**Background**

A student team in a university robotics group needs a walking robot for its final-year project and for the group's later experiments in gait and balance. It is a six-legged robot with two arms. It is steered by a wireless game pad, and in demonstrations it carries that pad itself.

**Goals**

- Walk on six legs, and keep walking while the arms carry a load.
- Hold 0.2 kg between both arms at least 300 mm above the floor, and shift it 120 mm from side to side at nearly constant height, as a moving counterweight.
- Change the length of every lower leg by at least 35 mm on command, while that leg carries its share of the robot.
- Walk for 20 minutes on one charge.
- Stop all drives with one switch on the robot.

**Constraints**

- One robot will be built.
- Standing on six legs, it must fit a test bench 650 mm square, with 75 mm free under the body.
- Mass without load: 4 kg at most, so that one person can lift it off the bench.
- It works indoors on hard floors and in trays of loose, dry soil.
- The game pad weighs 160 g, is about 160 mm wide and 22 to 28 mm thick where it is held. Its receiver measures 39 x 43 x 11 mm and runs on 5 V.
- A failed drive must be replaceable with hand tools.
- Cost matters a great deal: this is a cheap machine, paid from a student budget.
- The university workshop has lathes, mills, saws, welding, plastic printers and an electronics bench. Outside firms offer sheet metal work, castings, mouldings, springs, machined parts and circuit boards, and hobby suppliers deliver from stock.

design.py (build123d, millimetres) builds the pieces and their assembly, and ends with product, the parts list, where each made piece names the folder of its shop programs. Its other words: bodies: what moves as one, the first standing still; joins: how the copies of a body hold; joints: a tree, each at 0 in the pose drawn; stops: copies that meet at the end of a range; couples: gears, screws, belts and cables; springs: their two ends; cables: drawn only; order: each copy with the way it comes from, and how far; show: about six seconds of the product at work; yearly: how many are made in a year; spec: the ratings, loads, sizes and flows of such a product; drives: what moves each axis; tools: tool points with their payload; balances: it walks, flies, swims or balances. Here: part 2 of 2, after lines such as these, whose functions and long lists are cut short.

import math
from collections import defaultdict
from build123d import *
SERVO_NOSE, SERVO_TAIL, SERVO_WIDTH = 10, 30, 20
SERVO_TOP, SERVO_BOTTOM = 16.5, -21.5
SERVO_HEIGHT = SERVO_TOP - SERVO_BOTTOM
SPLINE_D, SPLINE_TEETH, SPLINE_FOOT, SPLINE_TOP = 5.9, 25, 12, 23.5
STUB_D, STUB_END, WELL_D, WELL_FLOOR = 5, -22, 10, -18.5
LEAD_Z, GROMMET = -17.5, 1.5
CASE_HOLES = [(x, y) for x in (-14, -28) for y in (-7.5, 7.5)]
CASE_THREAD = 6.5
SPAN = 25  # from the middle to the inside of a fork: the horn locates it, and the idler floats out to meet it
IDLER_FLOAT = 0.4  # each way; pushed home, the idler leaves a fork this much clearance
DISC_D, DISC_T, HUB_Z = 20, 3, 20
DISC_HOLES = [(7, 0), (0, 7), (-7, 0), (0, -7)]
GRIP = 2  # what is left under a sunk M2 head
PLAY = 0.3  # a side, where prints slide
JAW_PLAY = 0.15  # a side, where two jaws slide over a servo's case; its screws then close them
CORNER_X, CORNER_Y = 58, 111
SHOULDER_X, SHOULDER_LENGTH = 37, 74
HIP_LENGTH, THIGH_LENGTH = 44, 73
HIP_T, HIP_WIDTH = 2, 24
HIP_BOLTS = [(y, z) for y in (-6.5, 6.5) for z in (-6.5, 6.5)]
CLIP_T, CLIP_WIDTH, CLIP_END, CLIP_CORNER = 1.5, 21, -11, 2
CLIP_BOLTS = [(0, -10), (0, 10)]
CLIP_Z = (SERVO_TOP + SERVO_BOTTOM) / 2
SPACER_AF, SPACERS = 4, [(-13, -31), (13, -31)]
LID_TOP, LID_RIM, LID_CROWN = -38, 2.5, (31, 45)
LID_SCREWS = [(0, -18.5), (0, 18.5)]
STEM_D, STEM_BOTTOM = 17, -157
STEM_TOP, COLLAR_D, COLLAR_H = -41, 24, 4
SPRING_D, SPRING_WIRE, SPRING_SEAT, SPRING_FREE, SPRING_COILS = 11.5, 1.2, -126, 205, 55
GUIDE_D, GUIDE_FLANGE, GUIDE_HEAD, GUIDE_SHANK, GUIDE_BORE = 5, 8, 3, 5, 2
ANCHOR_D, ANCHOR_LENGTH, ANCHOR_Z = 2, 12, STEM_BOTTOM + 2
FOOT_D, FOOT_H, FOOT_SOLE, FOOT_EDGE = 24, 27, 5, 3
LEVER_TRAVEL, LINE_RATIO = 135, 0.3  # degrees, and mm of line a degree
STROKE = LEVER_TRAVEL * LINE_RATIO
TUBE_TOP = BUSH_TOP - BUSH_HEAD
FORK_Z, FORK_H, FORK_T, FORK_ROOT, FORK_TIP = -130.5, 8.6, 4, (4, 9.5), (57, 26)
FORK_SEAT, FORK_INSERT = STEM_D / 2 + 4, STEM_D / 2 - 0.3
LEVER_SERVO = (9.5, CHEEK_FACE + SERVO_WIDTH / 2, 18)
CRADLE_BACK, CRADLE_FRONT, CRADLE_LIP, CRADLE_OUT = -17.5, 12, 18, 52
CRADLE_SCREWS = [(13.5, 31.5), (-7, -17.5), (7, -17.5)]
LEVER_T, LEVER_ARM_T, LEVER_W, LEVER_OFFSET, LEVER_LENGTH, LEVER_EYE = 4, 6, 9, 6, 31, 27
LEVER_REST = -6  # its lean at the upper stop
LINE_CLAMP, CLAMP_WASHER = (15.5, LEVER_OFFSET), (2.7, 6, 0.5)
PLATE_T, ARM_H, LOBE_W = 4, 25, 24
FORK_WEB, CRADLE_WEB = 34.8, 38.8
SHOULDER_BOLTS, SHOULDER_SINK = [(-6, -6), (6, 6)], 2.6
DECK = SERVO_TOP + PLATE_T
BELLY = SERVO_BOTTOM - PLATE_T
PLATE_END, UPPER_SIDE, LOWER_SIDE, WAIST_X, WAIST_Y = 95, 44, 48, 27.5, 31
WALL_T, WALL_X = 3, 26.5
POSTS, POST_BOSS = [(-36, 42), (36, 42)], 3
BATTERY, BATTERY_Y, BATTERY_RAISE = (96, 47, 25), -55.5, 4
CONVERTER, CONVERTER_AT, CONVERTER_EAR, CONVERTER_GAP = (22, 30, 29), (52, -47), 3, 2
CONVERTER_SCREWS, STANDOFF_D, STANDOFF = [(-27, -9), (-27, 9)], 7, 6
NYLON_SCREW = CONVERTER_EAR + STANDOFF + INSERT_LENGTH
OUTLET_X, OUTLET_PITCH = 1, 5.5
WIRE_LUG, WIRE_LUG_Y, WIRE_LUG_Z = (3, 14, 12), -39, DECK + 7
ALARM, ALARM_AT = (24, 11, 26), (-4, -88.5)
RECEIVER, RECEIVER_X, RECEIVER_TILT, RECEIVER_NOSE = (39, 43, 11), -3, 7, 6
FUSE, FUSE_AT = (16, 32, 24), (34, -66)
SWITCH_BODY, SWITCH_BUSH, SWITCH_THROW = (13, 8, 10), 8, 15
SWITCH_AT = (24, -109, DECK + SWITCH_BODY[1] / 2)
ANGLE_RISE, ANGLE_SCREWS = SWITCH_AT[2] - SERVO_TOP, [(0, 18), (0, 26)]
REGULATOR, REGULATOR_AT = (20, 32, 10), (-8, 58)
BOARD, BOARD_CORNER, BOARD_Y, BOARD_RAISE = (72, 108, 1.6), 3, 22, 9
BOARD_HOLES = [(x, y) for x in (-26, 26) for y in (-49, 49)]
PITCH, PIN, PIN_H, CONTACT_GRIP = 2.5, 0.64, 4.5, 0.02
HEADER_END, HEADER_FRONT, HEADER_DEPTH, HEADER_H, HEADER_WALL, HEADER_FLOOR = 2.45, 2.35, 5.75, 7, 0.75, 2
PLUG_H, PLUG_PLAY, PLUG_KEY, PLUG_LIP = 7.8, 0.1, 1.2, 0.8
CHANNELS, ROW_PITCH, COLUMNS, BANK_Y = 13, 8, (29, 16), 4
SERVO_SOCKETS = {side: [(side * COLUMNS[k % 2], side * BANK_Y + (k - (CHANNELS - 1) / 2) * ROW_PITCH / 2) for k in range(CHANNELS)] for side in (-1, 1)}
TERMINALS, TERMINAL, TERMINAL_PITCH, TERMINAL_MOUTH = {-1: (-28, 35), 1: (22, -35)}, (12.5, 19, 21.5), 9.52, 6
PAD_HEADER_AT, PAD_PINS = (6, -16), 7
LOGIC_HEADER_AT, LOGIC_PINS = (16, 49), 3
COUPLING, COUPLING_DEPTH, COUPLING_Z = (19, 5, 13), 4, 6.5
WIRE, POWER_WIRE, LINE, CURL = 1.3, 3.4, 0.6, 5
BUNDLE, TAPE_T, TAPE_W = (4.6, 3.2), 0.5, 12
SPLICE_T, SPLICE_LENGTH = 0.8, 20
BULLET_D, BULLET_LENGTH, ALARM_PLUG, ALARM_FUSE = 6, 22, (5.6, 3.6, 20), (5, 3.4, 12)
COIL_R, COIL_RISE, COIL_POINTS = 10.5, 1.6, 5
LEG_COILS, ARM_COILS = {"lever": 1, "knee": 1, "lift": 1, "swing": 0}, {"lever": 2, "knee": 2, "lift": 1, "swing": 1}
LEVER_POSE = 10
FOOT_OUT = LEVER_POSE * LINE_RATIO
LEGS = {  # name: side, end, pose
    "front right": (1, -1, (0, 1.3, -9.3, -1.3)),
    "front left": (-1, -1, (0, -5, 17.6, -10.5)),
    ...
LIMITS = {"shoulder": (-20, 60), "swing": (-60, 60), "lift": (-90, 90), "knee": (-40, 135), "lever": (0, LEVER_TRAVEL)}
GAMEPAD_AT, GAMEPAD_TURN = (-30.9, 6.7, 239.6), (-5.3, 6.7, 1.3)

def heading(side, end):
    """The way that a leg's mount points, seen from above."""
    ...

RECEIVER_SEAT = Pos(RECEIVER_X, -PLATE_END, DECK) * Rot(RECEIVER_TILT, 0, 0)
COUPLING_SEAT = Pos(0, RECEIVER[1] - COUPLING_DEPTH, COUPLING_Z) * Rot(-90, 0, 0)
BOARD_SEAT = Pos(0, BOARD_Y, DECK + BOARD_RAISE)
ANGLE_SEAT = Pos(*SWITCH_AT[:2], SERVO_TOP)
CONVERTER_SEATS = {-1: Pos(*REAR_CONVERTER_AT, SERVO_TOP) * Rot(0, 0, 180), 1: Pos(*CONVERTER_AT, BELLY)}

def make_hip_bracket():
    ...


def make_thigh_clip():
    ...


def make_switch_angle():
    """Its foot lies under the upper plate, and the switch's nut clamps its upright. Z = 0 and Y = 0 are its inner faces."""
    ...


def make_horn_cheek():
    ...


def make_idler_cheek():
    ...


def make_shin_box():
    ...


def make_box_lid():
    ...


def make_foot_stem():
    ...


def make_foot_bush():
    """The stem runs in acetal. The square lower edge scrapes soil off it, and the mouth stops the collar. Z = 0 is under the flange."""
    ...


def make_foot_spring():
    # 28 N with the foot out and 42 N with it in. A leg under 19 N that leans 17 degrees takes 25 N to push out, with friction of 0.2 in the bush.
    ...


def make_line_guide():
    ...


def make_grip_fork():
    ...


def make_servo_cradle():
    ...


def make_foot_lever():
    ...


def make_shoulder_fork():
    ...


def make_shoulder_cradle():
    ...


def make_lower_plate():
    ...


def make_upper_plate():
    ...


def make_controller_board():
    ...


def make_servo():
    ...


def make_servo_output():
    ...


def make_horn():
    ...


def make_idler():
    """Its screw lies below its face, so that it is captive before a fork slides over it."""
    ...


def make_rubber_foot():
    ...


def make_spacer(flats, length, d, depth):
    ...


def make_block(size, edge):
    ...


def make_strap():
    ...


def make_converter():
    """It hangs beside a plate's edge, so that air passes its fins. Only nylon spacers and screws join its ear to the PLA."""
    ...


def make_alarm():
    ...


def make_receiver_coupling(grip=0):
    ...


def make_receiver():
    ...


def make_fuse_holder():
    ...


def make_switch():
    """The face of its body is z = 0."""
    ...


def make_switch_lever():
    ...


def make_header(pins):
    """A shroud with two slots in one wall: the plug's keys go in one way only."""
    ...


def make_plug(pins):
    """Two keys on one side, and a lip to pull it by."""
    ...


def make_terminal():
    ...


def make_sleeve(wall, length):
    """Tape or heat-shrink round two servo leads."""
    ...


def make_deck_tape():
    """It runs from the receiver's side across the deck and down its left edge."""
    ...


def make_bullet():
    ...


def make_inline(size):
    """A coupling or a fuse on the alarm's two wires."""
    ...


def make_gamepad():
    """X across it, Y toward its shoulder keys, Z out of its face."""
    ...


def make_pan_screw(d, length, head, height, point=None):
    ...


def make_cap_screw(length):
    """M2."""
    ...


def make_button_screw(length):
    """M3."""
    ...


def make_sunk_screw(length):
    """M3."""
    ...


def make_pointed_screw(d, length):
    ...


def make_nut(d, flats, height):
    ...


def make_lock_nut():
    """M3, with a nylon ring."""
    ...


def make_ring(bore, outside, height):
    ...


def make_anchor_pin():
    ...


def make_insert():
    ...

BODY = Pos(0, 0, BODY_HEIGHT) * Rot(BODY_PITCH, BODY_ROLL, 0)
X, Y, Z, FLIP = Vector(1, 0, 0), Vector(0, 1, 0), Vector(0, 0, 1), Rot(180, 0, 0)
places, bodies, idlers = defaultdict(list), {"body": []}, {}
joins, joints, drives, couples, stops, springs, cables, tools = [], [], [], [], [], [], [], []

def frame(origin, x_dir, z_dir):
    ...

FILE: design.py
def point(at, *p):
    return [round(v, 4) for v in (at * Pos(*p)).position]


def way(at, direction):
    return [round(v, 6) for v in (at * Pos(Vector(direction).normalized())).position - at.position]


def put(steps, piece, body, at, direction=Z, travel=20, spots=((0, 0),)):
    """Sets a copy at each spot of the frame, and notes the way it comes from."""
    names = []
    for spot in spots:
        places[piece].append(at * Pos(*spot))
        names.append(f"{piece}-{len(places[piece])}")
    bodies.setdefault(body, []).extend(names)
    steps.append({"put": names, "from": way(at, direction), "travel": travel})
    return names[0]


def put_group(steps, name, group, at, direction, travel):
    steps.append({"group": name, "steps": group})
    steps.append({"put": ["@" + name], "from": way(at, direction), "travel": travel})


def put_fork(steps, name, group, at, direction, travel, servo):
    """A group whose fork slides over the discs of that servo, with the idler pushed home."""
    put_group(steps, name, group, at, direction, travel)
    steps[-1]["aside"] = idlers[servo]


def put_servo(steps, name, on, moves, at, turned, direction, travel, idler=True):
    """A servo with its horn and idler, which are clocked to the link that they carry. The idler is screwed on at once."""
    group = []
    case = put(group, "Servo", on, at)
    output = put([], "Servo output", moves, turned)
    group[0]["put"].append(output)
    put(group, "Horn", moves, turned, travel=10)
    if idler:
        idlers[name] = {put(group, "Idler", moves, turned, -Z, 10): [IDLER_FLOAT * v for v in way(turned, Z)]}
        put(group, "M3x6 screw", on, at * Pos(0, 0, STUB_END) * FLIP, travel=12)
    else:
        put(group, "M3x6 screw", moves, turned * Pos(0, 0, SPAN), travel=10)
    put_group(steps, name + " servo", group, at, direction, travel)
    drives.append({"joint": name, "by": [case, output], "rated": 0.9, "peak": 1.8, "speed": 350})


def screw_discs(steps, moves, turned, screw, faces=(1, -1), centre="M3x6 screw"):
    """The horn's centre screw goes in first and centres the link; then four screws into the horn, and four that draw the idler out."""
    for face in faces:
        side = turned if face > 0 else turned * FLIP
        if face > 0:
            put(steps, centre, moves, side * Pos(0, 0, SPAN), travel=12)
        put(steps, screw, moves, side * Pos(0, 0, SPAN + GRIP), travel=10, spots=DISC_HOLES)


def screw_case(steps, body, at, screw, through, faces=(1, -1)):
    for face in faces:
        seat = at * Pos(0, 0, SERVO_TOP + through) if face > 0 else at * Pos(0, 0, SERVO_BOTTOM - through) * FLIP
        put(steps, screw, body, seat, travel=12, spots=CASE_HOLES)


def bolt(steps, body, at, screw, nut, grip, spots):
    """Screws from +Z with their heads on the frame, nuts behind the grip."""
    put(steps, screw, body, at, travel=12, spots=spots)
    put(steps, nut, body, at * Pos(0, 0, -grip) * FLIP, Z, 8, [(x, -y) for x, y in spots])


def set_inserts(steps, body, at, into, spots=((0, 0),)):
    put(steps, "Insert", body, at, travel=8, spots=spots)
    joins.extend([insert, into, "press"] for insert in steps[-1]["put"])


def hang_converter(steps, at, plate):
    ear_holes = [(x, -y) for x, y in CONVERTER_SCREWS]
    set_inserts(steps, "body", at * FLIP, plate, ear_holes)
    put(steps, "Nylon spacer", "body", at * FLIP, travel=8, spots=ear_holes)
    put(steps, "Converter", "body", at, -Z)
    put(steps, "Nylon screw", "body", at * Pos(0, 0, -STANDOFF - CONVERTER_EAR) * FLIP, travel=35, spots=ear_holes)


class Leg:
    """The frames and the bodies of one leg."""

    def __init__(self, name, side, end, pose):
        self.name, self.side, self.end = name, side, end
        self.pose = dict(zip(LIMITS, (*pose, LEVER_POSE)))
        outward = Rot(0, 0, heading(side, end))
        self.root = BODY * Pos(side * SHOULDER_X, 0) * outward
        self.shoulder = self.root * Rot(0, -pose[0], 0)
        self.mount = BODY * Pos(side * CORNER_X, end * CORNER_Y) * outward if end else self.shoulder * Pos(SHOULDER_LENGTH, 0)
        self.hip = self.mount * Rot(0, 0, pose[1])
        self.thigh = self.hip * Pos(HIP_LENGTH, 0) * Rot(0, -pose[2], 0)
        self.shin = self.thigh * Pos(THIGH_LENGTH, 0) * Rot(0, -pose[3], 0)
        self.foot = self.shin * Pos(0, 0, -FOOT_OUT)
        self.shoulder_servo = self.root * frame((0, 0, 0), X, Y * side)
        self.shoulder_horn = self.shoulder * frame((0, 0, 0), X, Y * side)
        self.lift_servo = self.thigh * frame((0, 0, 0), -X, Y)
        self.lift_horn = self.hip * frame((HIP_LENGTH, 0, 0), -X, Y)
        self.knee_servo = self.thigh * frame((THIGH_LENGTH, 0, 0), X, Y)
        self.knee_horn = self.shin * frame((0, 0, 0), X, Y)
        self.lever_servo = self.shin * frame(LEVER_SERVO, Z, X)
        self.lever_horn = self.lever_servo * Rot(0, 0, LEVER_REST + LEVER_POSE)
        self.base = "body" if end else f"{name} shoulder"

    def __call__(self, link):
        return f"{self.name} {link}"

    def hinge(self, joint, on, moves, at, axis):
        joints.append({"name": self(joint), "type": "hinge", "on": on, "moves": self(moves), "at": point(at, 0, 0, 0), "axis": way(at, axis),
                       "range": [round(limit - self.pose[joint], 1) for limit in LIMITS[joint]]})
        after = {}
        if not self.end:  # the other arm makes way first
            after[f"{'left' if self.side > 0 else 'right'} arm shoulder"] = -35
        if joint == "knee":  # beyond 120 degrees the lever and its line clear the thigh only when turned down
            after[self("lever")] = LEVER_TRAVEL - LEVER_POSE
        if after:
            joints[-1]["after"] = after


def build_shin_box(leg):
    steps, shin, foot = [], leg("shin"), leg("foot")
    box = put(steps, "Shin box", shin, leg.shin)
    bush = put(steps, "Foot bush", shin, leg.shin * Pos(0, 0, TUBE_TOP), travel=75)
    stem = put(steps, "Foot stem", foot, leg.foot, travel=120)
    spring = put(steps, "Foot spring", shin, leg.foot * Pos(0, 0, SPRING_SEAT), travel=90)
    lid = put(steps, "Box lid", shin, leg.shin, travel=55)
    put(steps, "2.9x19 screw", shin, leg.shin * Pos(0, 0, LID_TOP), travel=22, spots=LID_SCREWS)
    joins.append([put(steps, "Line guide", shin, leg.shin * Pos(0, 0, LID_TOP), travel=8), lid, "glue"])
    put(steps, "Anchor pin", foot, leg.foot * frame((0, -ANCHOR_LENGTH / 2, ANCHOR_Z), Z, Y), -X, 8)
    if not leg.end:
        set_inserts(steps, foot, leg.foot * frame((FORK_INSERT, 0, FORK_Z), Y, X), stem)
        fork = put(steps, "Grip fork", foot, leg.foot * Pos(0, 0, FORK_Z), X, 30)
        put(steps, "M3x8 screw", foot, leg.foot * frame((FORK_SEAT, 0, FORK_Z), Y, X), travel=55)
        tools.append({"on": fork, "at": point(leg.foot, FORK_TIP[0] / 2, 0, FORK_Z), "payload_kg": 0.1})
    joins.append([put(steps, "Rubber foot", foot, leg.foot * Pos(0, 0, STEM_BOTTOM - FOOT_SOLE), -Z, 25), stem, "press"])
    springs.append({"copy": spring, "from": [shin, point(leg.shin, 0, 0, STEM_TOP)], "to": [foot, point(leg.foot, 0, 0, SPRING_SEAT)]})
    stops.extend({"joint": leg("slide"), "at": at, "between": [stem, other]} for at, other in ((-FOOT_OUT, lid), (STROKE - FOOT_OUT, bush)))
    return steps, box


def build_cradle(leg):
    steps, shin, lever, face = [], leg("shin"), leg("crank"), leg.lever_horn * Pos(0, 0, SPAN)
    put(steps, "Servo cradle", shin, leg.shin)
    put_servo(steps, leg("lever"), shin, lever, leg.lever_servo, leg.lever_horn, Y, 30, idler=False)
    put(steps, "M3x10 sunk screw", shin, leg.shin * frame((CRADLE_BACK, *LEVER_SERVO[1:]), Y, -X), travel=12)
    put(steps, "Foot lever", lever, face, travel=10)
    put(steps, "M2x5 cap screw", lever, face * Pos(0, 0, GRIP), travel=12, spots=DISC_HOLES)
    # The line's end is wound twice under this washer. It is set with the foot out on its stop and the lever at 115 degrees, so against no spring
    put(steps, "Clamp washer", lever, face * Pos(*LINE_CLAMP, LEVER_ARM_T), travel=5)
    put(steps, "2.2x6.5 screw", lever, face * Pos(*LINE_CLAMP, LEVER_ARM_T + CLAMP_WASHER[2]), travel=10)
    return steps


def build_leg(leg):
    steps, hip, thigh, shin = [], leg("hip"), leg("thigh"), leg("shin")
    # Thigh
    put(steps, "Thigh clip", thigh, leg.lift_servo * Pos(0, 0, CLIP_Z))
    put(steps, "Thigh clip", thigh, leg.knee_servo * Pos(0, 0, CLIP_Z), X)
    bolt(steps, thigh, leg.knee_servo * frame((CLIP_T - THIGH_LENGTH / 2, 0, CLIP_Z), Y, X), "M3x6 screw", "M3 nut", 2 * CLIP_T, CLIP_BOLTS)
    for joint, moves, at, turned in (("lift", hip, leg.lift_servo, leg.lift_horn), ("knee", shin, leg.knee_servo, leg.knee_horn)):
        put_servo(steps, leg(joint), thigh, moves, at, turned, X, 25)
        screw_case(steps, thigh, at, "M2x6 screw", JAW_PLAY + CLIP_T)
    # Shin
    horn_side, idler_side = leg.shin * frame((0, SPAN, 0), -X, Y), leg.shin * frame((0, -SPAN, 0), X, -Y)
    cheeks = [put(steps, "Horn cheek", shin, horn_side, travel=10)]
    screw_discs(steps, shin, leg.knee_horn, "M2x5 cap screw", [1], "M3x6 button screw")
    put(steps, "Shin spacer", shin, idler_side * Rot(0, 180, 0), -Z, 10, SPACERS)
    put(steps, "M2x8 cap screw", shin, horn_side * Pos(0, 0, GRIP), travel=12, spots=SPACERS)
    put_group(steps, leg("cradle"), build_cradle(leg), leg.shin, Y, 10)
    put(steps, "2x12 sunk screw", shin, horn_side * Rot(0, 180, 0), travel=14, spots=CRADLE_SCREWS)
    group, box = build_shin_box(leg)
    put_group(steps, leg("box"), group, leg.shin, -Y, 60)
    cheeks.append(put(steps, "Idler cheek", shin, idler_side, travel=10))
    screw_discs(steps, shin, leg.knee_horn, "M2x5 cap screw", [-1])
    put(steps, "M2x8 cap screw", shin, idler_side * Pos(0, 0, GRIP), travel=12, spots=SPACERS)
    joins.extend([box, plate, "glue"] for plate in cheeks)
    # Hip
    group = []
    put(group, "Hip bracket", hip, leg.hip)
    put(group, "Hip bracket", hip, leg.lift_horn, -X)
    bolt(group, hip, leg.hip * frame((HIP_LENGTH / 2 + HIP_T, 0, 0), Y, X), "M3x10 screw", "M3 lock nut", 2 * HIP_T, HIP_BOLTS)
    put_fork(steps, leg("brackets"), group, leg.hip, -X, 40, leg("lift"))
    screw_discs(steps, hip, leg.lift_horn, "M2x5 screw")
    # Joints
    if not leg.end:
        leg.hinge("shoulder", "body", "shoulder", leg.root, -Y)
    leg.hinge("swing", leg.base, "hip", leg.hip, Z)
    leg.hinge("lift", hip, "thigh", leg.thigh, -Y)
    leg.hinge("knee", thigh, "shin", leg.shin, -Y)
    leg.hinge("lever", shin, "crank", leg.lever_horn, Z)
    joints.append({"name": leg("slide"), "type": "slide", "on": shin, "moves": leg("foot"), "at": point(leg.shin, 0, 0, TUBE_TOP), "axis": way(leg.shin, -Z), "range": [-FOOT_OUT, STROKE - FOOT_OUT]})
    couples.append({"follows": leg("slide"), "drive": leg("lever"), "ratio": LINE_RATIO, "cable": True})
    return steps


def build_shoulder(leg):
    steps = []
    put(steps, "Shoulder fork", leg.base, leg.shoulder)
    put(steps, "Shoulder cradle", leg.base, leg.shoulder, X)
    seat = SHOULDER_LENGTH - SERVO_TAIL - PLAY - SHOULDER_SINK
    bolt(steps, leg.base, leg.shoulder * frame((seat, 0, 0), Y, X), "M3x12 screw", "M3 lock nut", seat - FORK_WEB, SHOULDER_BOLTS)
    put_servo(steps, leg("swing"), leg.base, leg("hip"), leg.mount, leg.hip, X, 30)
    screw_case(steps, leg.base, leg.mount, "M2x8 screw", PLATE_T)
    return steps


def socket(side, channel):
    """The left bank is the right one turned half round: the signal pin is the inner one in both."""
    return BOARD_TOP * Pos(*SERVO_SOCKETS[side][channel]) * Rot(0, 0, heading(side, 0))


def terminal(side):
    return BOARD_TOP * Pos(*TERMINALS[side]) * Rot(0, 0, heading(side, 0))


def build_switch():
    steps, thrown = [], SWITCH * Pos(0, 0, SWITCH_BUSH - 1.5) * Rot(0, -SWITCH_THROW, 0)
    along_bush, along_lever = SWITCH_BUSH * Vector(way(SWITCH, Z)), 14 * Vector(way(thrown, Z))
    switch, toggle = put(steps, "Switch", "body", SWITCH), put([], "Switch lever", "toggle", thrown)
    steps[-1]["put"].append(toggle)
    for piece, at in (("Switch angle", BODY * ANGLE_SEAT), ("Switch nut", SWITCH * Pos(0, 0, CLIP_T))):
        steps.append({"put": [put([], piece, "body", at)], "path": [list(along_bush), list(along_lever)]})
    joints.append({"name": "power switch", "type": "hinge", "on": "body", "moves": "toggle", "at": point(thrown, 0, 0, 0), "axis": way(SWITCH, Y), "range": [0, 2 * SWITCH_THROW], "holds_by": [switch, toggle]})
    return steps


def build_robot():
    steps, corners, arms = [], [leg for leg in legs if leg.end], [leg for leg in legs if not leg.end]
    floor, deck = BODY * Pos(0, 0, SERVO_BOTTOM), BODY * Pos(0, 0, DECK)
    # Lower plate and what lies between the plates
    lower = put(steps, "Lower plate", "body", BODY * Rot(0, 0, -90))
    for leg in arms:
        put_servo(steps, leg("shoulder"), "body", leg.base, leg.shoulder_servo, leg.shoulder_horn, X, 30)
        screw_case(steps, "body", leg.shoulder_servo, "M2x8 screw", WALL_T)
    for leg in arms:
        put_fork(steps, leg("fork"), build_shoulder(leg), leg.shoulder, X, 40, leg("shoulder"))
        screw_discs(steps, leg.base, leg.shoulder_horn, "M2x5 screw")
    for leg in corners:
        put_servo(steps, leg("swing"), "body", leg("hip"), leg.mount, leg.hip, Z, 50)
        screw_case(steps, "body", leg.mount, "M2x8 screw", PLATE_T, [-1])
    put(steps, "Body spacer", "body", floor * Pos(0, 0, POST_BOSS), spots=POSTS)
    put(steps, "M3x12 screw", "body", BODY * Pos(0, 0, BELLY) * FLIP, spots=[(x, -y) for x, y in POSTS])
    hang_converter(steps, BODY * CONVERTER_SEATS[1], lower)
    joins.append([put(steps, "Voltage alarm", "body", floor * Pos(*ALARM_AT), travel=40), lower, "glue"])
    joins.append([put(steps, "Logic regulator", "body", floor * Pos(*REGULATOR_AT), travel=40), lower, "glue"])
    battery = put(steps, "Battery", "body", floor * Pos(0, BATTERY_Y, BATTERY_RAISE), travel=45)
    strap = put(steps, "Battery strap", "body", floor * Pos(0, BATTERY_Y))
    steps[-1] = {"put": [strap], "in_place": "wound"}
    joins.extend([strap, other, "tie"] for other in (battery, lower))
    # Upper plate and deck
    group = []
    upper = put(group, "Upper plate", "body", BODY * Rot(0, 0, -90))
    hang_converter(group, BODY * CONVERTER_SEATS[-1], upper)
    put_group(group, "stop switch", build_switch(), BODY, -Y, 35)
    bolt(group, "body", deck * Pos(*SWITCH_AT[:2]), "M2x8 screw", "M2 nut", PLATE_T + CLIP_T, ANGLE_SCREWS)
    put_group(steps, "deck", group, BODY, Z, 45)
    for leg in corners:
        screw_case(steps, "body", leg.mount, "M2x8 screw", PLATE_T, [1])
    put(steps, "M3x10 screw", "body", deck, spots=POSTS)
    set_inserts(steps, "body", BODY * BOARD_SEAT, upper, BOARD_HOLES)
    joins.append([put(steps, "Deck tape", "body", BODY), upper, "glue"])
    receiver = put(steps, "Receiver", "body", RECEIVER_PLACE)
    joins.append([receiver, upper, "glue"])
    joins.append([put(steps, "Receiver coupling", "body", RECEIVER_PLACE * COUPLING_SEAT, travel=6), receiver, "press"])
    joins.append([put(steps, "Fuse holder", "body", deck * Pos(*FUSE_AT)), upper, "glue"])
    group, headers = [], []
    board = put(group, "Controller board", "body", BODY * BOARD_SEAT)
    for kind, at in (*(("Servo", socket(side, k)) for side in (-1, 1) for k in range(CHANNELS)), ("Receiver", PAD_SOCKET), ("Logic", LOGIC_SOCKET)):
        headers.append((kind, at, put(group, f"{kind} header", "body", at, travel=5)))
        joins.append([headers[-1][2], board, "solder"])
    for side in TERMINALS:
        joins.append([put(group, "Power terminal", "body", terminal(side), travel=5), board, "solder"])
    put_group(steps, "controller", group, BODY, Z, 20)
    put(steps, "M3x6 screw", "body", BOARD_TOP, spots=BOARD_HOLES)
    # Legs
    for leg in legs:
        put_fork(steps, leg.name, build_leg(leg), leg.hip, X, 30, leg("swing"))
        screw_discs(steps, leg("hip"), leg.hip, "M2x5 screw")
        if leg.name == "left arm":
            put(steps, "Gamepad", leg("foot"), GAMEPAD)
            steps[-1].update({"from": way(leg.foot, X), "travel": 50})
    for kind, at, header in headers:
        joins.append([put(steps, f"{kind} plug", "body", at * Pos(0, 0, HEADER_FLOOR), travel=25), header, "press"])
    return steps


legs = [Leg(name, *leg) for name, leg in LEGS.items()]
SWITCH = BODY * frame(SWITCH_AT, X, -Y)
BOARD_TOP = BODY * BOARD_SEAT * Pos(0, 0, BOARD[2])
PAD_SOCKET, LOGIC_SOCKET = BOARD_TOP * Pos(*PAD_HEADER_AT) * Rot(0, 0, 90), BOARD_TOP * Pos(*LOGIC_HEADER_AT)
RECEIVER_PLACE = BODY * RECEIVER_SEAT * Pos(0, -RECEIVER_NOSE)
GAMEPAD = BODY * frame(GAMEPAD_AT, Z, -Y) * Rot(*GAMEPAD_TURN)
order = build_robot()

# ======== Wiring
WHITE, RED, DARK, BLUE, GREEN = "white plastic", "#c8281e plastic", "black plastic", "#2f6fc4 plastic", "#1f9c7c plastic"
PLUG_TOP = HEADER_FLOOR + PLUG_H


def via(body, at, p, direction, sideways=Y, gap=WIRE):
    """A point of a ribbon: where it is, where it heads, and the step from one strand to the next."""
    return body, Vector(point(at, *p)), Vector(way(at, direction)), Vector(way(at, sideways)) * gap


def ribbon(route, colours, d=WIRE):
    """One cable a strand, side by side along the route; its last point sets the order of the strands."""
    steps = [route[-1][-1]]
    for *_, step in reversed(route[:-1]):
        steps.insert(0, -step if steps[0].dot(step) < 0 else step)
    for k, colour in enumerate(colours):
        shift = k - (len(colours) - 1) / 2
        cables.append({"d": d, "finish": colour, "through": [[body, list(p + step * shift), list(direction)] for (body, p, direction, _), step in zip(route, steps)]})


def through(piece, body, at, p, direction, length, sideways=Y, gap=WIRE):
    """Sets a sleeve or a connector on a ribbon, and gives the ribbon's points at its two ends."""
    ahead = Vector(direction).normalized()
    aside = ahead.cross(Vector(sideways)).cross(ahead)
    name = put(order, piece, body, at * frame(p, aside, ahead), X, 10)
    if piece in ("Tape wrap", "Lead splice"):
        order[-1] = {"put": [name], "in_place": "wound"}
    return [via(body, at, tuple(Vector(p) + ahead * end * length / 2), ahead, aside, gap) for end in (-1, 1)]


def from_servo(body, at, turn=0):
    """The lead leaves its grommet, and curls round the case's nose to one side if it must."""
    route = [via(body, at, (SERVO_NOSE + GROMMET, 0, LEAD_Z), X, Z)]
    return route + [via(body, at, (SERVO_NOSE + GROMMET + CURL, CURL * turn, LEAD_Z), Y * turn, Z)] if turn else route


def to_plug(leg, row, coming, turns=0):
    """The slack that the joints need lies coiled over the board. White goes to the inner pin, red to plus, black to ground."""
    plug = BOARD_TOP * Pos(*SERVO_SOCKETS[leg.side][row], PLUG_TOP)
    coming = Vector(coming).normalized()
    inward = Z.cross(coming)
    inward *= math.copysign(1, inward.dot(-X * leg.side if leg.end else Y))
    centre, route = Z * (15 + row % 3 * 2) - coming * 10 + inward * COIL_R, []
    for k in range(COIL_POINTS * turns + 1):
        cos, sin = math.cos(k * math.tau / COIL_POINTS), math.sin(k * math.tau / COIL_POINTS)
        out = coming * sin - inward * cos
        route.append(via("body", plug, tuple(centre + out * COIL_R + Z * COIL_RISE * (turns - k / COIL_POINTS)), coming * cos + inward * sin, out))
    return route + [via("body", plug, (0, 0, 0), -Z, X * leg.side, PITCH)]


def wire_leg(leg):
    hip, thigh, shin, side = leg("hip"), leg("thigh"), leg("shin"), leg.side
    folded = not leg.end
    leads = {
        "lever": from_servo(shin, leg.lever_servo) + [via(shin, leg.shin, (LEVER_SERVO[0] + LEAD_Z, LEVER_SERVO[1], 38), Z, X)]
        + ([via(thigh, leg.thigh, (12, 45, 8), Z), via(thigh, leg.thigh, (34, 38, 34), (1, -0.5, 0.3)), via(thigh, leg.thigh, (60, 14, 30), (0.2, -1, -0.3), X)] if folded
           else [via(shin, leg.shin, (-13, 28, 53), (-0.3, -1, 0), X), via(thigh, leg.thigh, (59, 8, 33), (-0.3, -0.6, -1))]),
        "knee": from_servo(thigh, leg.knee_servo, -1) + [via(thigh, leg.thigh, (THIGH_LENGTH, -15, 19), (-1, 0.3, 0))],
        "lift": from_servo(thigh, leg.lift_servo, 1 if leg.pose["lift"] > 10 else 0) + [via(hip, leg.hip, (27, LEAD_Z, 12), Z), via(hip, leg.hip, (22, -15, 30), (-0.7, 0.3, 1))],
        "swing": from_servo(leg.base, leg.mount, 1) + [via(leg.base, leg.mount, (-6, 17, -11), (-1, 0, 0.6), Z), via(leg.base, leg.mount, (-21, 17, 20), (-0.3, 0, 1), X)],
    }
    first_row = {-1: 0, 0: 4, 1: 9}[leg.end]
    # The servos come with 300 mm of lead. Those of lever and knee are cut at the thigh and lengthened to 400 mm with 22 AWG wire
    spliced = through("Lead splice", thigh, leg.thigh, (38, 0, 25), (-1, 0, 0.2), SPLICE_LENGTH)
    taped = through("Tape wrap", hip, leg.hip, (-1, 0, 39), -X, TAPE_W)
    for k, (joint, route) in enumerate(leads.items()):
        layer = (1.5 - k) * WIRE
        if joint in ("lever", "knee"):
            route += [(body, p + step.cross(ahead) * (0.5 - k), ahead, step) for body, p, ahead, step in spliced + taped]
        elif joint == "lift":
            route.append(via(hip, leg.hip, (0, 0, 35), -X))
        if leg.end < 0:
            route += [via(leg.base, leg.mount, (-38, 4 * side, 45 + layer), (-1, 0.3 * side, 0.4)), via("body", BODY, (29 * side, -35, 58 + layer), Y, X)]
        elif leg.end > 0:
            route.append(via(leg.base, leg.mount, (-36, 0, 50 + layer), (-1, 0.3 * side, 0.6)))
        elif joint == "swing":
            route.append(via(leg.base, leg.mount, (-25, 8, 38), (-0.5, -0.3, 1), X))
        ribbon(route + to_plug(leg, first_row + k, (-side, 0.5, 0) if folded else (-0.2 * side, -leg.end, 0), (ARM_COILS if folded else LEG_COILS)[joint]), (WHITE, RED, DARK))
    if folded:
        route = from_servo("body", leg.shoulder_servo, -side) + [via("body", BODY, (40 * side, LEAD_Z, 25), (-0.1 * side, 0, 1)), via("body", BODY, (36 * side, -16, 50), (-0.4 * side, 0.4, 1), X)]
        ribbon(route + to_plug(leg, first_row + len(leads), (-0.4 * side, 1, 0)), (WHITE, RED, DARK))
    # The braided line (300 N) from its clamp on the lever, through eye, guide and spring, to a hitch round the anchor pin
    eye, mouth = Vector(point(leg.lever_horn, LEVER_EYE, LEVER_OFFSET, SPAN)), Vector(point(leg.shin, 0.9, 0.8, LID_TOP + GUIDE_HEAD))
    taut, down, face = list((mouth - eye).normalized()), way(leg.shin, -Z), SPAN + LEVER_ARM_T
    cables.append({"d": LINE, "finish": "#50605a plastic", "through": [
        [leg("crank"), point(leg.lever_horn, LINE_CLAMP[0] + CLAMP_WASHER[1] / 2, LEVER_OFFSET, face), way(leg.lever_horn, X)],
        [leg("crank"), point(leg.lever_horn, LEVER_EYE - 3, LEVER_OFFSET, face - 0.5), way(leg.lever_horn, X)],
        [leg("crank"), point(leg.lever_horn, LEVER_EYE, LEVER_OFFSET, face - 3), way(leg.lever_horn, -Z)],
        [leg("crank"), list(eye), taut], [shin, list(mouth), taut], [shin, point(leg.shin, 0, 0, LID_TOP - 2), down], [leg("foot"), point(leg.foot, 0, 0, ANCHOR_Z + ANCHOR_D / 2), down]]})


def wire_body():
    on = lambda *points: [via("body", BODY, *p) for p in points]
    end, cell, deck = BATTERY[0] / 2, SERVO_BOTTOM + BATTERY_RAISE + BATTERY[2] / 2, DECK + POWER_WIRE / 2 + PLAY
    # A converter's leads: -2 plus in, -1 minus in, 0 enable, 1 plus out, 2 minus out
    outlet = lambda side, k: point(CONVERTER_SEATS[side], OUTLET_X, OUTLET_PITCH * k, -CONVERTER_GAP)
    pole = lambda side, k: via("body", terminal(side), (TERMINAL[0] / 2, (k - 0.5) * TERMINAL_PITCH, TERMINAL_MOUTH), -X)
    # Battery, its two connectors, fuse, front converter
    plus = through("Plus connector", "body", BODY, (76, -42, 37), (-1, 0.25, 0.5), BULLET_LENGTH)
    ribbon(on(((end, -50, cell + 6), X), ((90, -50, 18), (0.3, 0, 1))) + plus + on(((37, -39, 43), (-0.5, -0.6, -0.6)), ((FUSE_AT[0], FUSE_AT[1] + FUSE[1] / 2, 29), -Y)), [RED], POWER_WIRE)
    ribbon(on(((FUSE_AT[0] + FUSE[0] / 2, -66, 27), X), ((54, -63, 14), -Z), (outlet(1, -2), -Z)), [RED], POWER_WIRE)
    minus = through("Minus connector", "body", BODY, (61, -64, -6), (-0.25, 0.7, -1), BULLET_LENGTH)
    ribbon(on(((end, -76, cell + 10), (1, 0, 0.4))) + minus + on((outlet(1, -1), (-0.4, 0.2, -1))), [DARK], POWER_WIRE)
    # The same supply runs on under the board to the rear converter
    for k, (start, colour) in enumerate(((on(((FUSE_AT[0] - FUSE[0] / 2, -55, 26), (-1, 0.3, -0.1))), RED),
                                         (on((outlet(1, -1), Z), ((53, -50, 8), Z), ((44, -48, deck + 1), (-1, 0, 0.2)), ((28, -46, deck), (-1, 0.4, 0))), DARK))):
        x, y = 13 + 4 * k, 64.5 - 3.5 * k
        ribbon(start + on(((x, -30, deck), Y), ((x - 16, 30, deck), (-0.2, 1, 0)), ((-19, y, deck), -X), ((-42, y, deck + 2), -X), (outlet(-1, k - 2), -Z)), [colour], POWER_WIRE)
    # Each converter to its terminal. The front pair passes the lug, and crosses the shoulder fork's plane well inside its sweep
    for k, colour in enumerate((RED, DARK)):
        y = WIRE_LUG_Y + (k - 0.5) * OUTLET_PITCH
        ribbon(on((outlet(1, k + 1), Z), ((53, y, 15), Z), ((UPPER_SIDE - WIRE_LUG[0] - 1, y, WIRE_LUG_Z), -X), ((33.5, -28, 36 + 4 * k), (0, 1, 0.1))) + [pole(1, k)], [colour], POWER_WIRE)
        ribbon(on((outlet(-1, k + 1), Z), ((-48, outlet(-1, k + 1)[1], 24), Z)) + [pole(-1, k)], [colour], POWER_WIRE)
    # The switch on both converters' enable leads
    x, y, z = SWITCH_AT
    pins = (x + 2.3, y + SWITCH_BODY[2] + 4, z), Y, X, 4.6
    ribbon(on(pins, ((42, -87, 27), X), ((58, -68, 16), (0, 1, -0.7), X), ((57, -50, -10), (-0.2, 0.2, -1), X), (outlet(1, 0), -Z, X)), (RED, DARK))
    ribbon(on(pins, ((21, -78, 25), Y, X), ((20, -62, 22), Y, X), ((8, -30, 22), (-0.2, 1, 0), X), ((-8, 30, 22), (-0.2, 1, 0), X), ((-19, 58, 22), -X, Z), ((-43, 58, 24), -X, Z), (outlet(-1, 0), -Z, X)), (RED, DARK))
    # The alarm's lead is tapped off the front converter's input, behind connectors and main fuse, through a fuse of its own
    coupling = through("Alarm plug", "body", BODY, (-10, -106, -32), (1, 0.4, 0), ALARM_PLUG[2])
    fused = through("Alarm fuse", "body", BODY, (32, -66, -29.5), (1, 0.6, 0), ALARM_FUSE[2], -Y)
    ribbon(on(((-7, ALARM_AT[1] - ALARM[1] / 2, -2), -Y, X), ((-20, -110, -16), (-0.4, -0.2, -1), X)) + coupling + fused[:1], (BLUE, DARK))
    ribbon(fused[1:] + on(((CONVERTER_AT[0] - CONVERTER[0] / 2, -60, -29.5), (1, 0.6, 0), -Y)), (BLUE, DARK))
    # The high arch from the receiver, and the low one to the logic regulator
    plug = lambda at: via("body", at, (0, 0, PLUG_TOP), -Z, X, PITCH)
    crown = through("Tape wrap", "body", BODY, (-3, -14, 104), (1, 0.3, -0.2), TAPE_W, Y, 0.5)
    arch = on(((-10, -34, 54), (-0.6, 0, 1), X, 1.6), ((-25, -28, 88), (0, 0.3, 1), (1, -1, 0), 0.9)) + crown + on(((13, -6, 76), (0, 0.3, -1), Y, 1))
    ribbon([via("body", RECEIVER_PLACE * COUPLING_SEAT, (0, 0, COUPLING[2]), (0, -0.5, 1), X, PITCH), *arch, plug(PAD_SOCKET)], (WHITE, "#8a8a90 plastic", DARK, RED, GREEN, DARK, BLUE))
    crown = through("Tape wrap", "body", BODY, (-22, 80, 70), (1, 0, 0.1), TAPE_W)
    arch = on(((REGULATOR_AT[0] - REGULATOR[0] / 2, REGULATOR_AT[1], -18.5), -X), ((-52, 58, -18.5), -X), ((-65, 60, 0), Z), ((-56, 70, 44), (0.4, 0.3, 1))) + crown
    ribbon([*arch, *on(((8, 74, 64), (1, -0.3, -0.8))), plug(LOGIC_SOCKET)], (DARK, GREEN, BLUE))


for leg in legs:
    wire_leg(leg)
wire_body()

if __name__ == "__main__":
    def copies(piece, shape):
        return [at * shape for at in places[piece]]

    assembly = Compound(children=[
        *copies("Lower plate", make_lower_plate()),  # Lower plate
        *copies("Upper plate", make_upper_plate()),  # Upper plate
        *copies("Shoulder fork", make_shoulder_fork()),  # Shoulder fork
        *copies("Shoulder cradle", make_shoulder_cradle()),  # Shoulder cradle
        *copies("Hip bracket", make_hip_bracket()),  # Hip bracket
        *copies("Thigh clip", make_thigh_clip()),  # Thigh clip
        *copies("Switch angle", make_switch_angle()),  # Switch angle
        *copies("Horn cheek", make_horn_cheek()),  # Horn cheek
        *copies("Idler cheek", make_idler_cheek()),  # Idler cheek
        *copies("Shin box", make_shin_box()),  # Shin box
        *copies("Box lid", make_box_lid()),  # Box lid

        *copies("Foot stem", make_foot_stem()),  # Foot stem
        *copies("Foot bush", make_foot_bush()),  # Foot bush
        *copies("Foot spring", make_foot_spring()),  # Foot spring
        *copies("Line guide", make_line_guide()),  # Line guide
        *copies("Servo cradle", make_servo_cradle()),  # Servo cradle
        *copies("Foot lever", make_foot_lever()),  # Foot lever
        *copies("Grip fork", make_grip_fork()),  # Grip fork
        *copies("Controller board", make_controller_board()),  # Controller board
        *copies("Servo", make_servo()),  # Servo
        *copies("Servo output", make_servo_output()),  # Servo output
        *copies("Horn", make_horn()),  # Horn
        *copies("Idler", make_idler()),  # Idler
        *copies("Rubber foot", make_rubber_foot()),  # Rubber foot
        *copies("Shin spacer", make_spacer(SPACER_AF, 2 * SPAN, 2, 8)),  # Shin spacer
        *copies("Body spacer", make_spacer(5, SERVO_HEIGHT - POST_BOSS, 3, 8)),  # Body spacer
        *copies("Battery", make_block(BATTERY, 2)),  # Battery
        *copies("Battery strap", make_strap()),  # Battery strap
        *copies("Converter", make_converter()),  # Converter
        *copies("Logic regulator", make_block(REGULATOR, 1.5)),  # Logic regulator
        *copies("Voltage alarm", make_alarm()),  # Voltage alarm
        *copies("Receiver", make_receiver()),  # Receiver
        *copies("Receiver coupling", make_receiver_coupling()),  # Receiver coupling
        *copies("Fuse holder", make_fuse_holder()),  # Fuse holder
        *copies("Switch", make_switch()),  # Switch
        *copies("Switch lever", make_switch_lever()),  # Switch lever
        *copies("Switch nut", make_nut(6, 8, 1.6)),  # Switch nut
        *copies("Servo header", make_header(3)),  # Servo header
        *copies("Receiver header", make_header(PAD_PINS)),  # Receiver header
        *copies("Logic header", make_header(LOGIC_PINS)),  # Logic header
        *copies("Power terminal", make_terminal()),  # Power terminal
        *copies("Servo plug", make_plug(3)),  # Servo plug
        *copies("Receiver plug", make_plug(PAD_PINS)),  # Receiver plug
        *copies("Logic plug", make_plug(LOGIC_PINS)),  # Logic plug
        *copies("Tape wrap", make_sleeve(TAPE_T, TAPE_W)),  # Tape wrap
        *copies("Lead splice", make_sleeve(SPLICE_T, SPLICE_LENGTH)),  # Lead splice
        *copies("Deck tape", make_deck_tape()),  # Deck tape
        *copies("Plus connector", make_bullet()),  # Plus connector
        *copies("Minus connector", make_bullet()),  # Minus connector
        *copies("Alarm plug", make_inline(ALARM_PLUG)),  # Alarm plug
        *copies("Alarm fuse", make_inline(ALARM_FUSE)),  # Alarm fuse
        *copies("Gamepad", make_gamepad()),  # Gamepad
        *copies("M2x5 screw", make_pan_screw(2, 5, 4, 1.6)),  # M2x5 screw
        *copies("M2x6 screw", make_pan_screw(2, 6, 4, 1.6)),  # M2x6 screw
        *copies("M2x8 screw", make_pan_screw(2, 8, 4, 1.6)),  # M2x8 screw
        *copies("M3x6 screw", make_pan_screw(3, 6, 5.6, 2.4)),  # M3x6 screw
        *copies("M3x8 screw", make_pan_screw(3, 8, 5.6, 2.4)),  # M3x8 screw
        *copies("M3x10 screw", make_pan_screw(3, 10, 5.6, 2.4)),  # M3x10 screw
        *copies("M3x12 screw", make_pan_screw(3, 12, 5.6, 2.4)),  # M3x12 screw
        *copies("M2x5 cap screw", make_cap_screw(5)),  # M2x5 cap screw
        *copies("M2x8 cap screw", make_cap_screw(8)),  # M2x8 cap screw
        *copies("M3x6 button screw", make_button_screw(6)),  # M3x6 button screw
        *copies("M3x10 sunk screw", make_sunk_screw(10)),  # M3x10 sunk screw
        *copies("2x12 sunk screw", make_pointed_screw(2, 12)),  # 2x12 sunk screw
        *copies("2.9x19 screw", make_pan_screw(2.9, 19, 5.5, 2.4, 2.3)),  # 2.9x19 screw
        *copies("2.2x6.5 screw", make_pan_screw(2.2, 6.5, 4.2, 1.8, 1.76)),  # 2.2x6.5 screw
        *copies("Nylon screw", make_pan_screw(3, NYLON_SCREW, 5.6, 2.4)),  # Nylon screw
        *copies("Nylon spacer", make_ring(3.2, STANDOFF_D, STANDOFF)),  # Nylon spacer
        *copies("Clamp washer", make_ring(*CLAMP_WASHER)),  # Clamp washer
        *copies("Anchor pin", make_anchor_pin()),  # Anchor pin
        *copies("M2 nut", make_nut(2, 4, 1.6)),  # M2 nut
        *copies("M3 nut", make_nut(3, 5.5, 2.4)),  # M3 nut
        *copies("M3 lock nut", make_lock_nut()),  # M3 lock nut
        *copies("Insert", make_insert()),  # Insert
    ])


def made(name, material="PLA", finish="#6fdc7c plastic"):
    return {name: {"folder": name.lower().replace(" ", "_"), "material": material, "finish": finish}}


def tapped(d, spots, start, end):
    return [{"male": False, "d": d, "pitch": {2: 0.4, 3: 0.5}[d], "from": [*spot, start], "to": [*spot, end]} for spot in spots]


def unit(name, material, finish, grams, **more):
    return {"bought": name, "material": material, "finish": finish, "grams": grams, **more}


def moved(leg, **values):
    return {f"{leg} {joint}": value for joint, value in values.items()}


def tread(leg, spot, body, lift=0, lever=0):
    """The joint values that put the sole over a spot of the floor, with its rim lift above it, when the body has gone to x, y and turned."""
    length, rim = FOOT_SOLE - STEM_BOTTOM + FOOT_OUT + lever * LINE_RATIO, FOOT_D / 2 - FOOT_EDGE
    mount, shin = Pos(*body[:2]) * Rot(0, 0, body[2]) * leg.mount, leg.shin
    for _ in range(3):  # the rim's height follows the shin's lean
        height = lift + PLAY + rim * math.hypot(*way(shin, Z)[:2])
        p = (mount.inverse() * Pos(*spot, height)).position
        out = math.hypot(p.X, p.Y) - HIP_LENGTH
        knee = math.asin((out ** 2 + p.Z ** 2 - THIGH_LENGTH ** 2 - length ** 2) / (2 * THIGH_LENGTH * length))
        thigh = math.atan2(p.Z, out) + math.atan2(length * math.cos(knee), THIGH_LENGTH + length * math.sin(knee))
        angles = dict(zip(("swing", "lift", "knee"), map(math.degrees, (math.atan2(p.Y, p.X), thigh, knee))))
        shin = Leg(leg.name, leg.side, leg.end, (0, *angles.values())).shin
    return moved(leg.name, lever=lever, **{joint: round(angle - leg.pose[joint], 1) for joint, angle in angles.items()})


def stand(body, arms, seconds):
    return {"move": {joint: value for leg in soles for joint, value in tread(leg, soles[leg], body).items()} | arms, "seconds": seconds}


def midway(start, end):
    return [(a + b) / 2 for a, b in zip(start, end)]


def carry(left, right, lever):
    """Shoulder, swing, lift and knee of both arms, which keep the gamepad between their forks."""
    return moved("left arm", **dict(zip(LIMITS, (*left, lever)))) | moved("right arm", **dict(zip(LIMITS, (*right, lever))))


HALFWAY = carry((0, 0, 0, 0), (0, 0, 0, 0), 0)  # as assembled: with the arms' feet in, the gamepad stays nearly level
FAR_LEFT = carry((-12.8, -0.6, -10.1, 14.2), (16.6, -0.6, -5.3, -2.6), 30)
FAR_RIGHT = carry((21, 1.1, 6.7, -16.9), (-19.3, 1.2, -15.7, 24.1), 30)
# One creeping stride on four legs, which gathers the feet under the hips. Body and arms lean away from a leg before it lifts.
# The centre of mass stays 40 mm or more inside the three feet; the servos carry 0.9 N m at most in the first step and 0.8 N m after it.
# On six legs the middle feet stand 170 mm from the body's middle: 0.85 N m on a shoulder in a wave gait, and 1.2 N m, for short spells, in a tripod gait.
STRIDE, STANCE, STEP_HEIGHT, STEP_LEVER = 50, (102, 194), 20, 35
LEANS = {"rear left": (61, -37, -7), "front left": (64, 2, 0), "rear right": (-4, -50, 0), "front right": (-53, -50, 3)}  # the body's x, y and turn
soles = {leg: point(leg.foot, 0, 0, STEM_BOTTOM - FOOT_SOLE)[:2] for leg in legs if leg.end}
show, body = [], (0, 0, 0)
for name, lean in LEANS.items():
    leg = next(leg for leg in soles if leg.name == name)
    arms, goal = FAR_LEFT if leg.side > 0 else FAR_RIGHT, (leg.side * STANCE[0], leg.end * STANCE[1] - STRIDE)
    if leg.end > 0:
        show.append(stand(midway(body, lean), HALFWAY, 0.6))
    show.append(stand(lean, arms, 0.6))
    show += [{"move": move, "seconds": 0.3} for move in (tread(leg, midway(soles[leg], goal), lean, STEP_HEIGHT, STEP_LEVER), tread(leg, goal, lean))]
    soles[leg], body = goal, lean
show.append(stand((0, -STRIDE, 0), HALFWAY, 0.7))

SERVO_NAME = "LD-220MG dual-shaft digital servo, metal gears 310:1, 7 V 2 A, 1.8 N m"
SWITCH_NAME = "miniature toggle switch MTS-102, 6 A"
BLACK, ANODISED, CENTRE = "#1c1c1e plastic", "#1a1a1c anodised", [(0, 0)]

product = {
    "name": "Hexapod spider robot with two arms",
    "yearly": 1,  # a graduation project
    "pieces": {
        **made("Lower plate"), **made("Upper plate"), **made("Shoulder fork"), **made("Shoulder cradle"),
        **made("Horn cheek"), **made("Idler cheek"), **made("Shin box"), **made("Box lid"),
        **made("Foot stem"), **made("Servo cradle"), **made("Foot lever", "PETG"), **made("Grip fork", finish="#a39ca0 plastic"),
        **made("Hip bracket", "aluminium 5052-H32", ANODISED), **made("Thigh clip", "aluminium 5052-H32", ANODISED),
        **made("Switch angle", "aluminium 5052-H32", "aluminium"), **made("Foot bush", "acetal (POM)", "white plastic"),
        **made("Foot spring", "spring steel", "zinc steel"), **made("Line guide", "brass C360", "brass"), **made("Controller board", "FR4", "#17603a plastic"),
        # Its maker gives the stall torque alone; half of it is taken as rated
        "Servo": unit(SERVO_NAME, "PA6-GF30", BLACK, 57, threads=tapped(2, CASE_HOLES, SERVO_TOP, SERVO_TOP - CASE_THREAD) + tapped(2, CASE_HOLES, SERVO_BOTTOM, SERVO_BOTTOM + CASE_THREAD) + tapped(3, CENTRE, STUB_END, STUB_END + 8)),
        "Servo output": unit(SERVO_NAME, "steel", "steel", 2, threads=tapped(3, CENTRE, SPLINE_TOP, SPLINE_TOP - 6.5)),
        "Horn": unit("servo disc horn 25T, 20 mm, 4 x M2", "aluminium", ANODISED, 3, threads=tapped(2, DISC_HOLES, SPAN, SPAN - DISC_T)),
        "Idler": unit("servo idler disc 20 mm, 4 x M2", "aluminium", ANODISED, 2.5, threads=tapped(2, DISC_HOLES, -SPAN, DISC_T - SPAN)),
        "Rubber foot": unit("rubber ferrule for 17 mm tube", "rubber", "black rubber", 7),
        "Shin spacer": unit("hexagon spacer M2 x 50, tapped both ends", "brass", "brass", 5.5, threads=tapped(2, CENTRE, 0, 8) + tapped(2, CENTRE, 2 * SPAN, 2 * SPAN - 8)),
        "Body spacer": unit("hexagon spacer M3 x 35, tapped both ends", "brass", "brass", 5.5, threads=tapped(3, CENTRE, 0, 8) + tapped(3, CENTRE, 35, 27)),
        "Battery": unit("LiPo battery pack 3S 11.1 V 3000 mAh, short hard case, with 40 A protection and balancing board and its thermistor", "ABS", BLACK, 225),
        "Battery strap": unit("hook-and-loop strap 16 mm", "fabric", "black fabric", 3, flexible=True),
        "Converter": unit("step-down converter (UBEC) 7 V 25 A, 50 A peak, finned, with enable lead and thermal cut-out", "aluminium", ANODISED, 55),
        "Nylon spacer": unit("nylon spacer 7 x 6 for M3", "PA6", BLACK, 0.2),
        "Nylon screw": unit("nylon pan head screw M3 x 14", "PA6", BLACK, 0.2, threads=[{"male": True, "d": 3, "pitch": 0.5, "from": [0, 0, 0], "to": [0, 0, -NYLON_SCREW]}]),
        "Logic regulator": unit("linear regulator module AMS1117, 5 V 0.8 A", "ABS", BLACK, 8),
        "Voltage alarm": unit("two-wire low-voltage alarm with buzzer, set to 9.9 V", "ABS", BLACK, 9),
        "Receiver": unit("PS2 gamepad receiver 2.4 GHz, 5 V", "ABS", "#38383c plastic", 14),
        "Receiver coupling": unit("PS2 plug, 9 poles, keyed", "PA6", "#35aec4 plastic", 2),
        "Fuse holder": unit("inline fuse holder with 30 A blade fuse", "PVC", BLACK, 12),
        "Switch": unit(SWITCH_NAME, "PA6", "#4a9fdc plastic", 4, threads=[{"male": True, "d": 6, "pitch": 0.75, "from": [0, 0, 0], "to": [0, 0, SWITCH_BUSH]}]),
        "Switch lever": unit(SWITCH_NAME, "brass", "chrome", 1),
        "Switch nut": unit("panel nut M6 x 0.75, 8 mm across flats", "brass", "chrome", 0.4, threads=[{"male": False, "d": 6, "pitch": 0.75, "from": [0, 0, 0], "to": [0, 0, 1.6]}]),
        "Servo header": unit("keyed pin header JST B3B-XH, 3 poles, 3 A a pin", "brass", BLACK, 0.3),
        "Receiver header": unit("keyed pin header JST B7B-XH, 7 poles", "brass", BLACK, 0.7),
        "Logic header": unit("keyed pin header JST B3B-XH, 3 poles, blue", "brass", BLUE, 0.3),
        "Power terminal": unit("screw terminal block Metz Connect type 703, 2 poles, 9.52 mm, 32 A", "brass", "#3d8fe0 plastic", 8),
        "Servo plug": unit("keyed plug JST XHP-3, crimped to the servo's lead", "PA6", BLACK, 0.4),
        "Receiver plug": unit("keyed plug JST XHP-7", "PA6", BLACK, 0.9),
        "Logic plug": unit("keyed plug JST XHP-3, blue", "PA6", BLUE, 0.4),
        "Lead splice": unit("heat-shrink sleeve over six insulated solder splices", "PVC", BLACK, 0.5, flexible=True),
        "Deck tape": unit("PVC insulating tape 15 mm", "PVC", BLACK, 0.2, flexible=True),
        "Tape wrap": unit("PVC insulating tape 12 mm", "PVC", BLACK, 0.2, flexible=True),
        "Plus connector": unit("bullet connector 3.5 mm, 60 A, socket on the battery, in a red sleeve", "PVC", RED, 3),
        "Minus connector": unit("bullet connector 3.5 mm, 60 A, pin on the battery, in a black sleeve", "PVC", BLACK, 3),
        "Alarm plug": unit("two-pole coupling JST-RCY, keyed", "PA6", BLUE, 1),
        "Alarm fuse": unit("miniature fuse 1 A in a heat-shrink sleeve", "PVC", BLACK, 0.5),
        "Gamepad": unit("wireless PS2 gamepad", "ABS", "#26262a plastic", 160, prop=True),
        **{f"{size} screw": {"bought": f"ISO7045 {size}", "finish": "stainless steel"} for size in ("M2x5", "M2x6", "M2x8", "M3x6", "M3x8", "M3x10", "M3x12")},
        **{f"{size} cap screw": {"bought": f"ISO4762 {size}", "finish": "blackened steel"} for size in ("M2x5", "M2x8")},
        "2.9x19 screw": {"bought": "TAPPING 2.9x19"},
        "2.2x6.5 screw": {"bought": "TAPPING 2.2x6.5"},
        "Clamp washer": {"bought": "ISO7089 M2.5"},
        "Anchor pin": {"bought": "ISO2338 2x12"},
        "M2 nut": {"bought": "ISO4032 M2"},
        "2x12 sunk screw": {"bought": "WOOD 2x12"},
        "M3x6 button screw": {"bought": "ISO7380 M3x6"},
        "M3x10 sunk screw": {"bought": "ISO10642 M3x10"},
        "M3 lock nut": {"bought": "ISO10511 M3"},
        "M3 nut": {"bought": "ISO4032 M3"},
        "Insert": {"bought": "INSERT M3x5"},
    },
    "bodies": bodies,
    "joins": joins,
    "joints": joints,
    "stops": stops,
    "couples": couples,
    "springs": springs,
    "drives": drives,
    "tools": tools,
    "balances": True,
    # Rails
    #   11.1 V, 40 A at most: battery > two connectors > 30 A fuse > both converters, on 14 AWG wires. The alarm hangs behind that fuse, on a 1 A fuse of its own.
    #   7 V right and 7 V left, 25 A (50 A peak) each: converter > 32 A terminal (J1, J2) > 20 A blade fuse > 2 oz plane > 13 sockets, 3 A a pin,
    #     each behind a resettable fuse that holds 2 A. The front converter feeds the right bank, the rear one the left.
    #     Walking takes 4 A a rail, which leaves 1.5 W in each converter: 20 K over the air. All 13 of a bank stalled take 26 A, which converter
    #     and terminal bear until the blade fuse opens; all 26 take 35 A from the battery.
    #   5 V, 0.8 A: J1 > 0.5 A resettable fuse > diode and reservoir > logic regulator on the low arch > Arduino Nano, both PCA9685 and receiver.
    # Motors
    #   Each servo (2 A stalled) holds its own driver and potentiometer, and has one white, red and black lead to its keyed plug.
    #   Sockets 1-4 of each bank, from the front: lever, knee, lift and swing of the front leg; 5-9: those of the arm, and its shoulder; 10-13: rear leg.
    #   PCA9685 U2 gives the pulses of the right bank (J4-J16), U3 those of the left (J17-J29), each through 220 ohms. There are no brakes and no fans.
    # Inputs
    #   Receiver: seven wires on the high arch to J3. Rail voltages: dividers to A0 and A1.
    #   Stop: the toggle switch opens the enable leads of both converters, which cuts all 26 drives. For storage the battery's connectors are parted.
    "cables": cables,
    "order": order,
    "show": show,
    "spec": {"grams": 3400, "volts": 11.1},
}
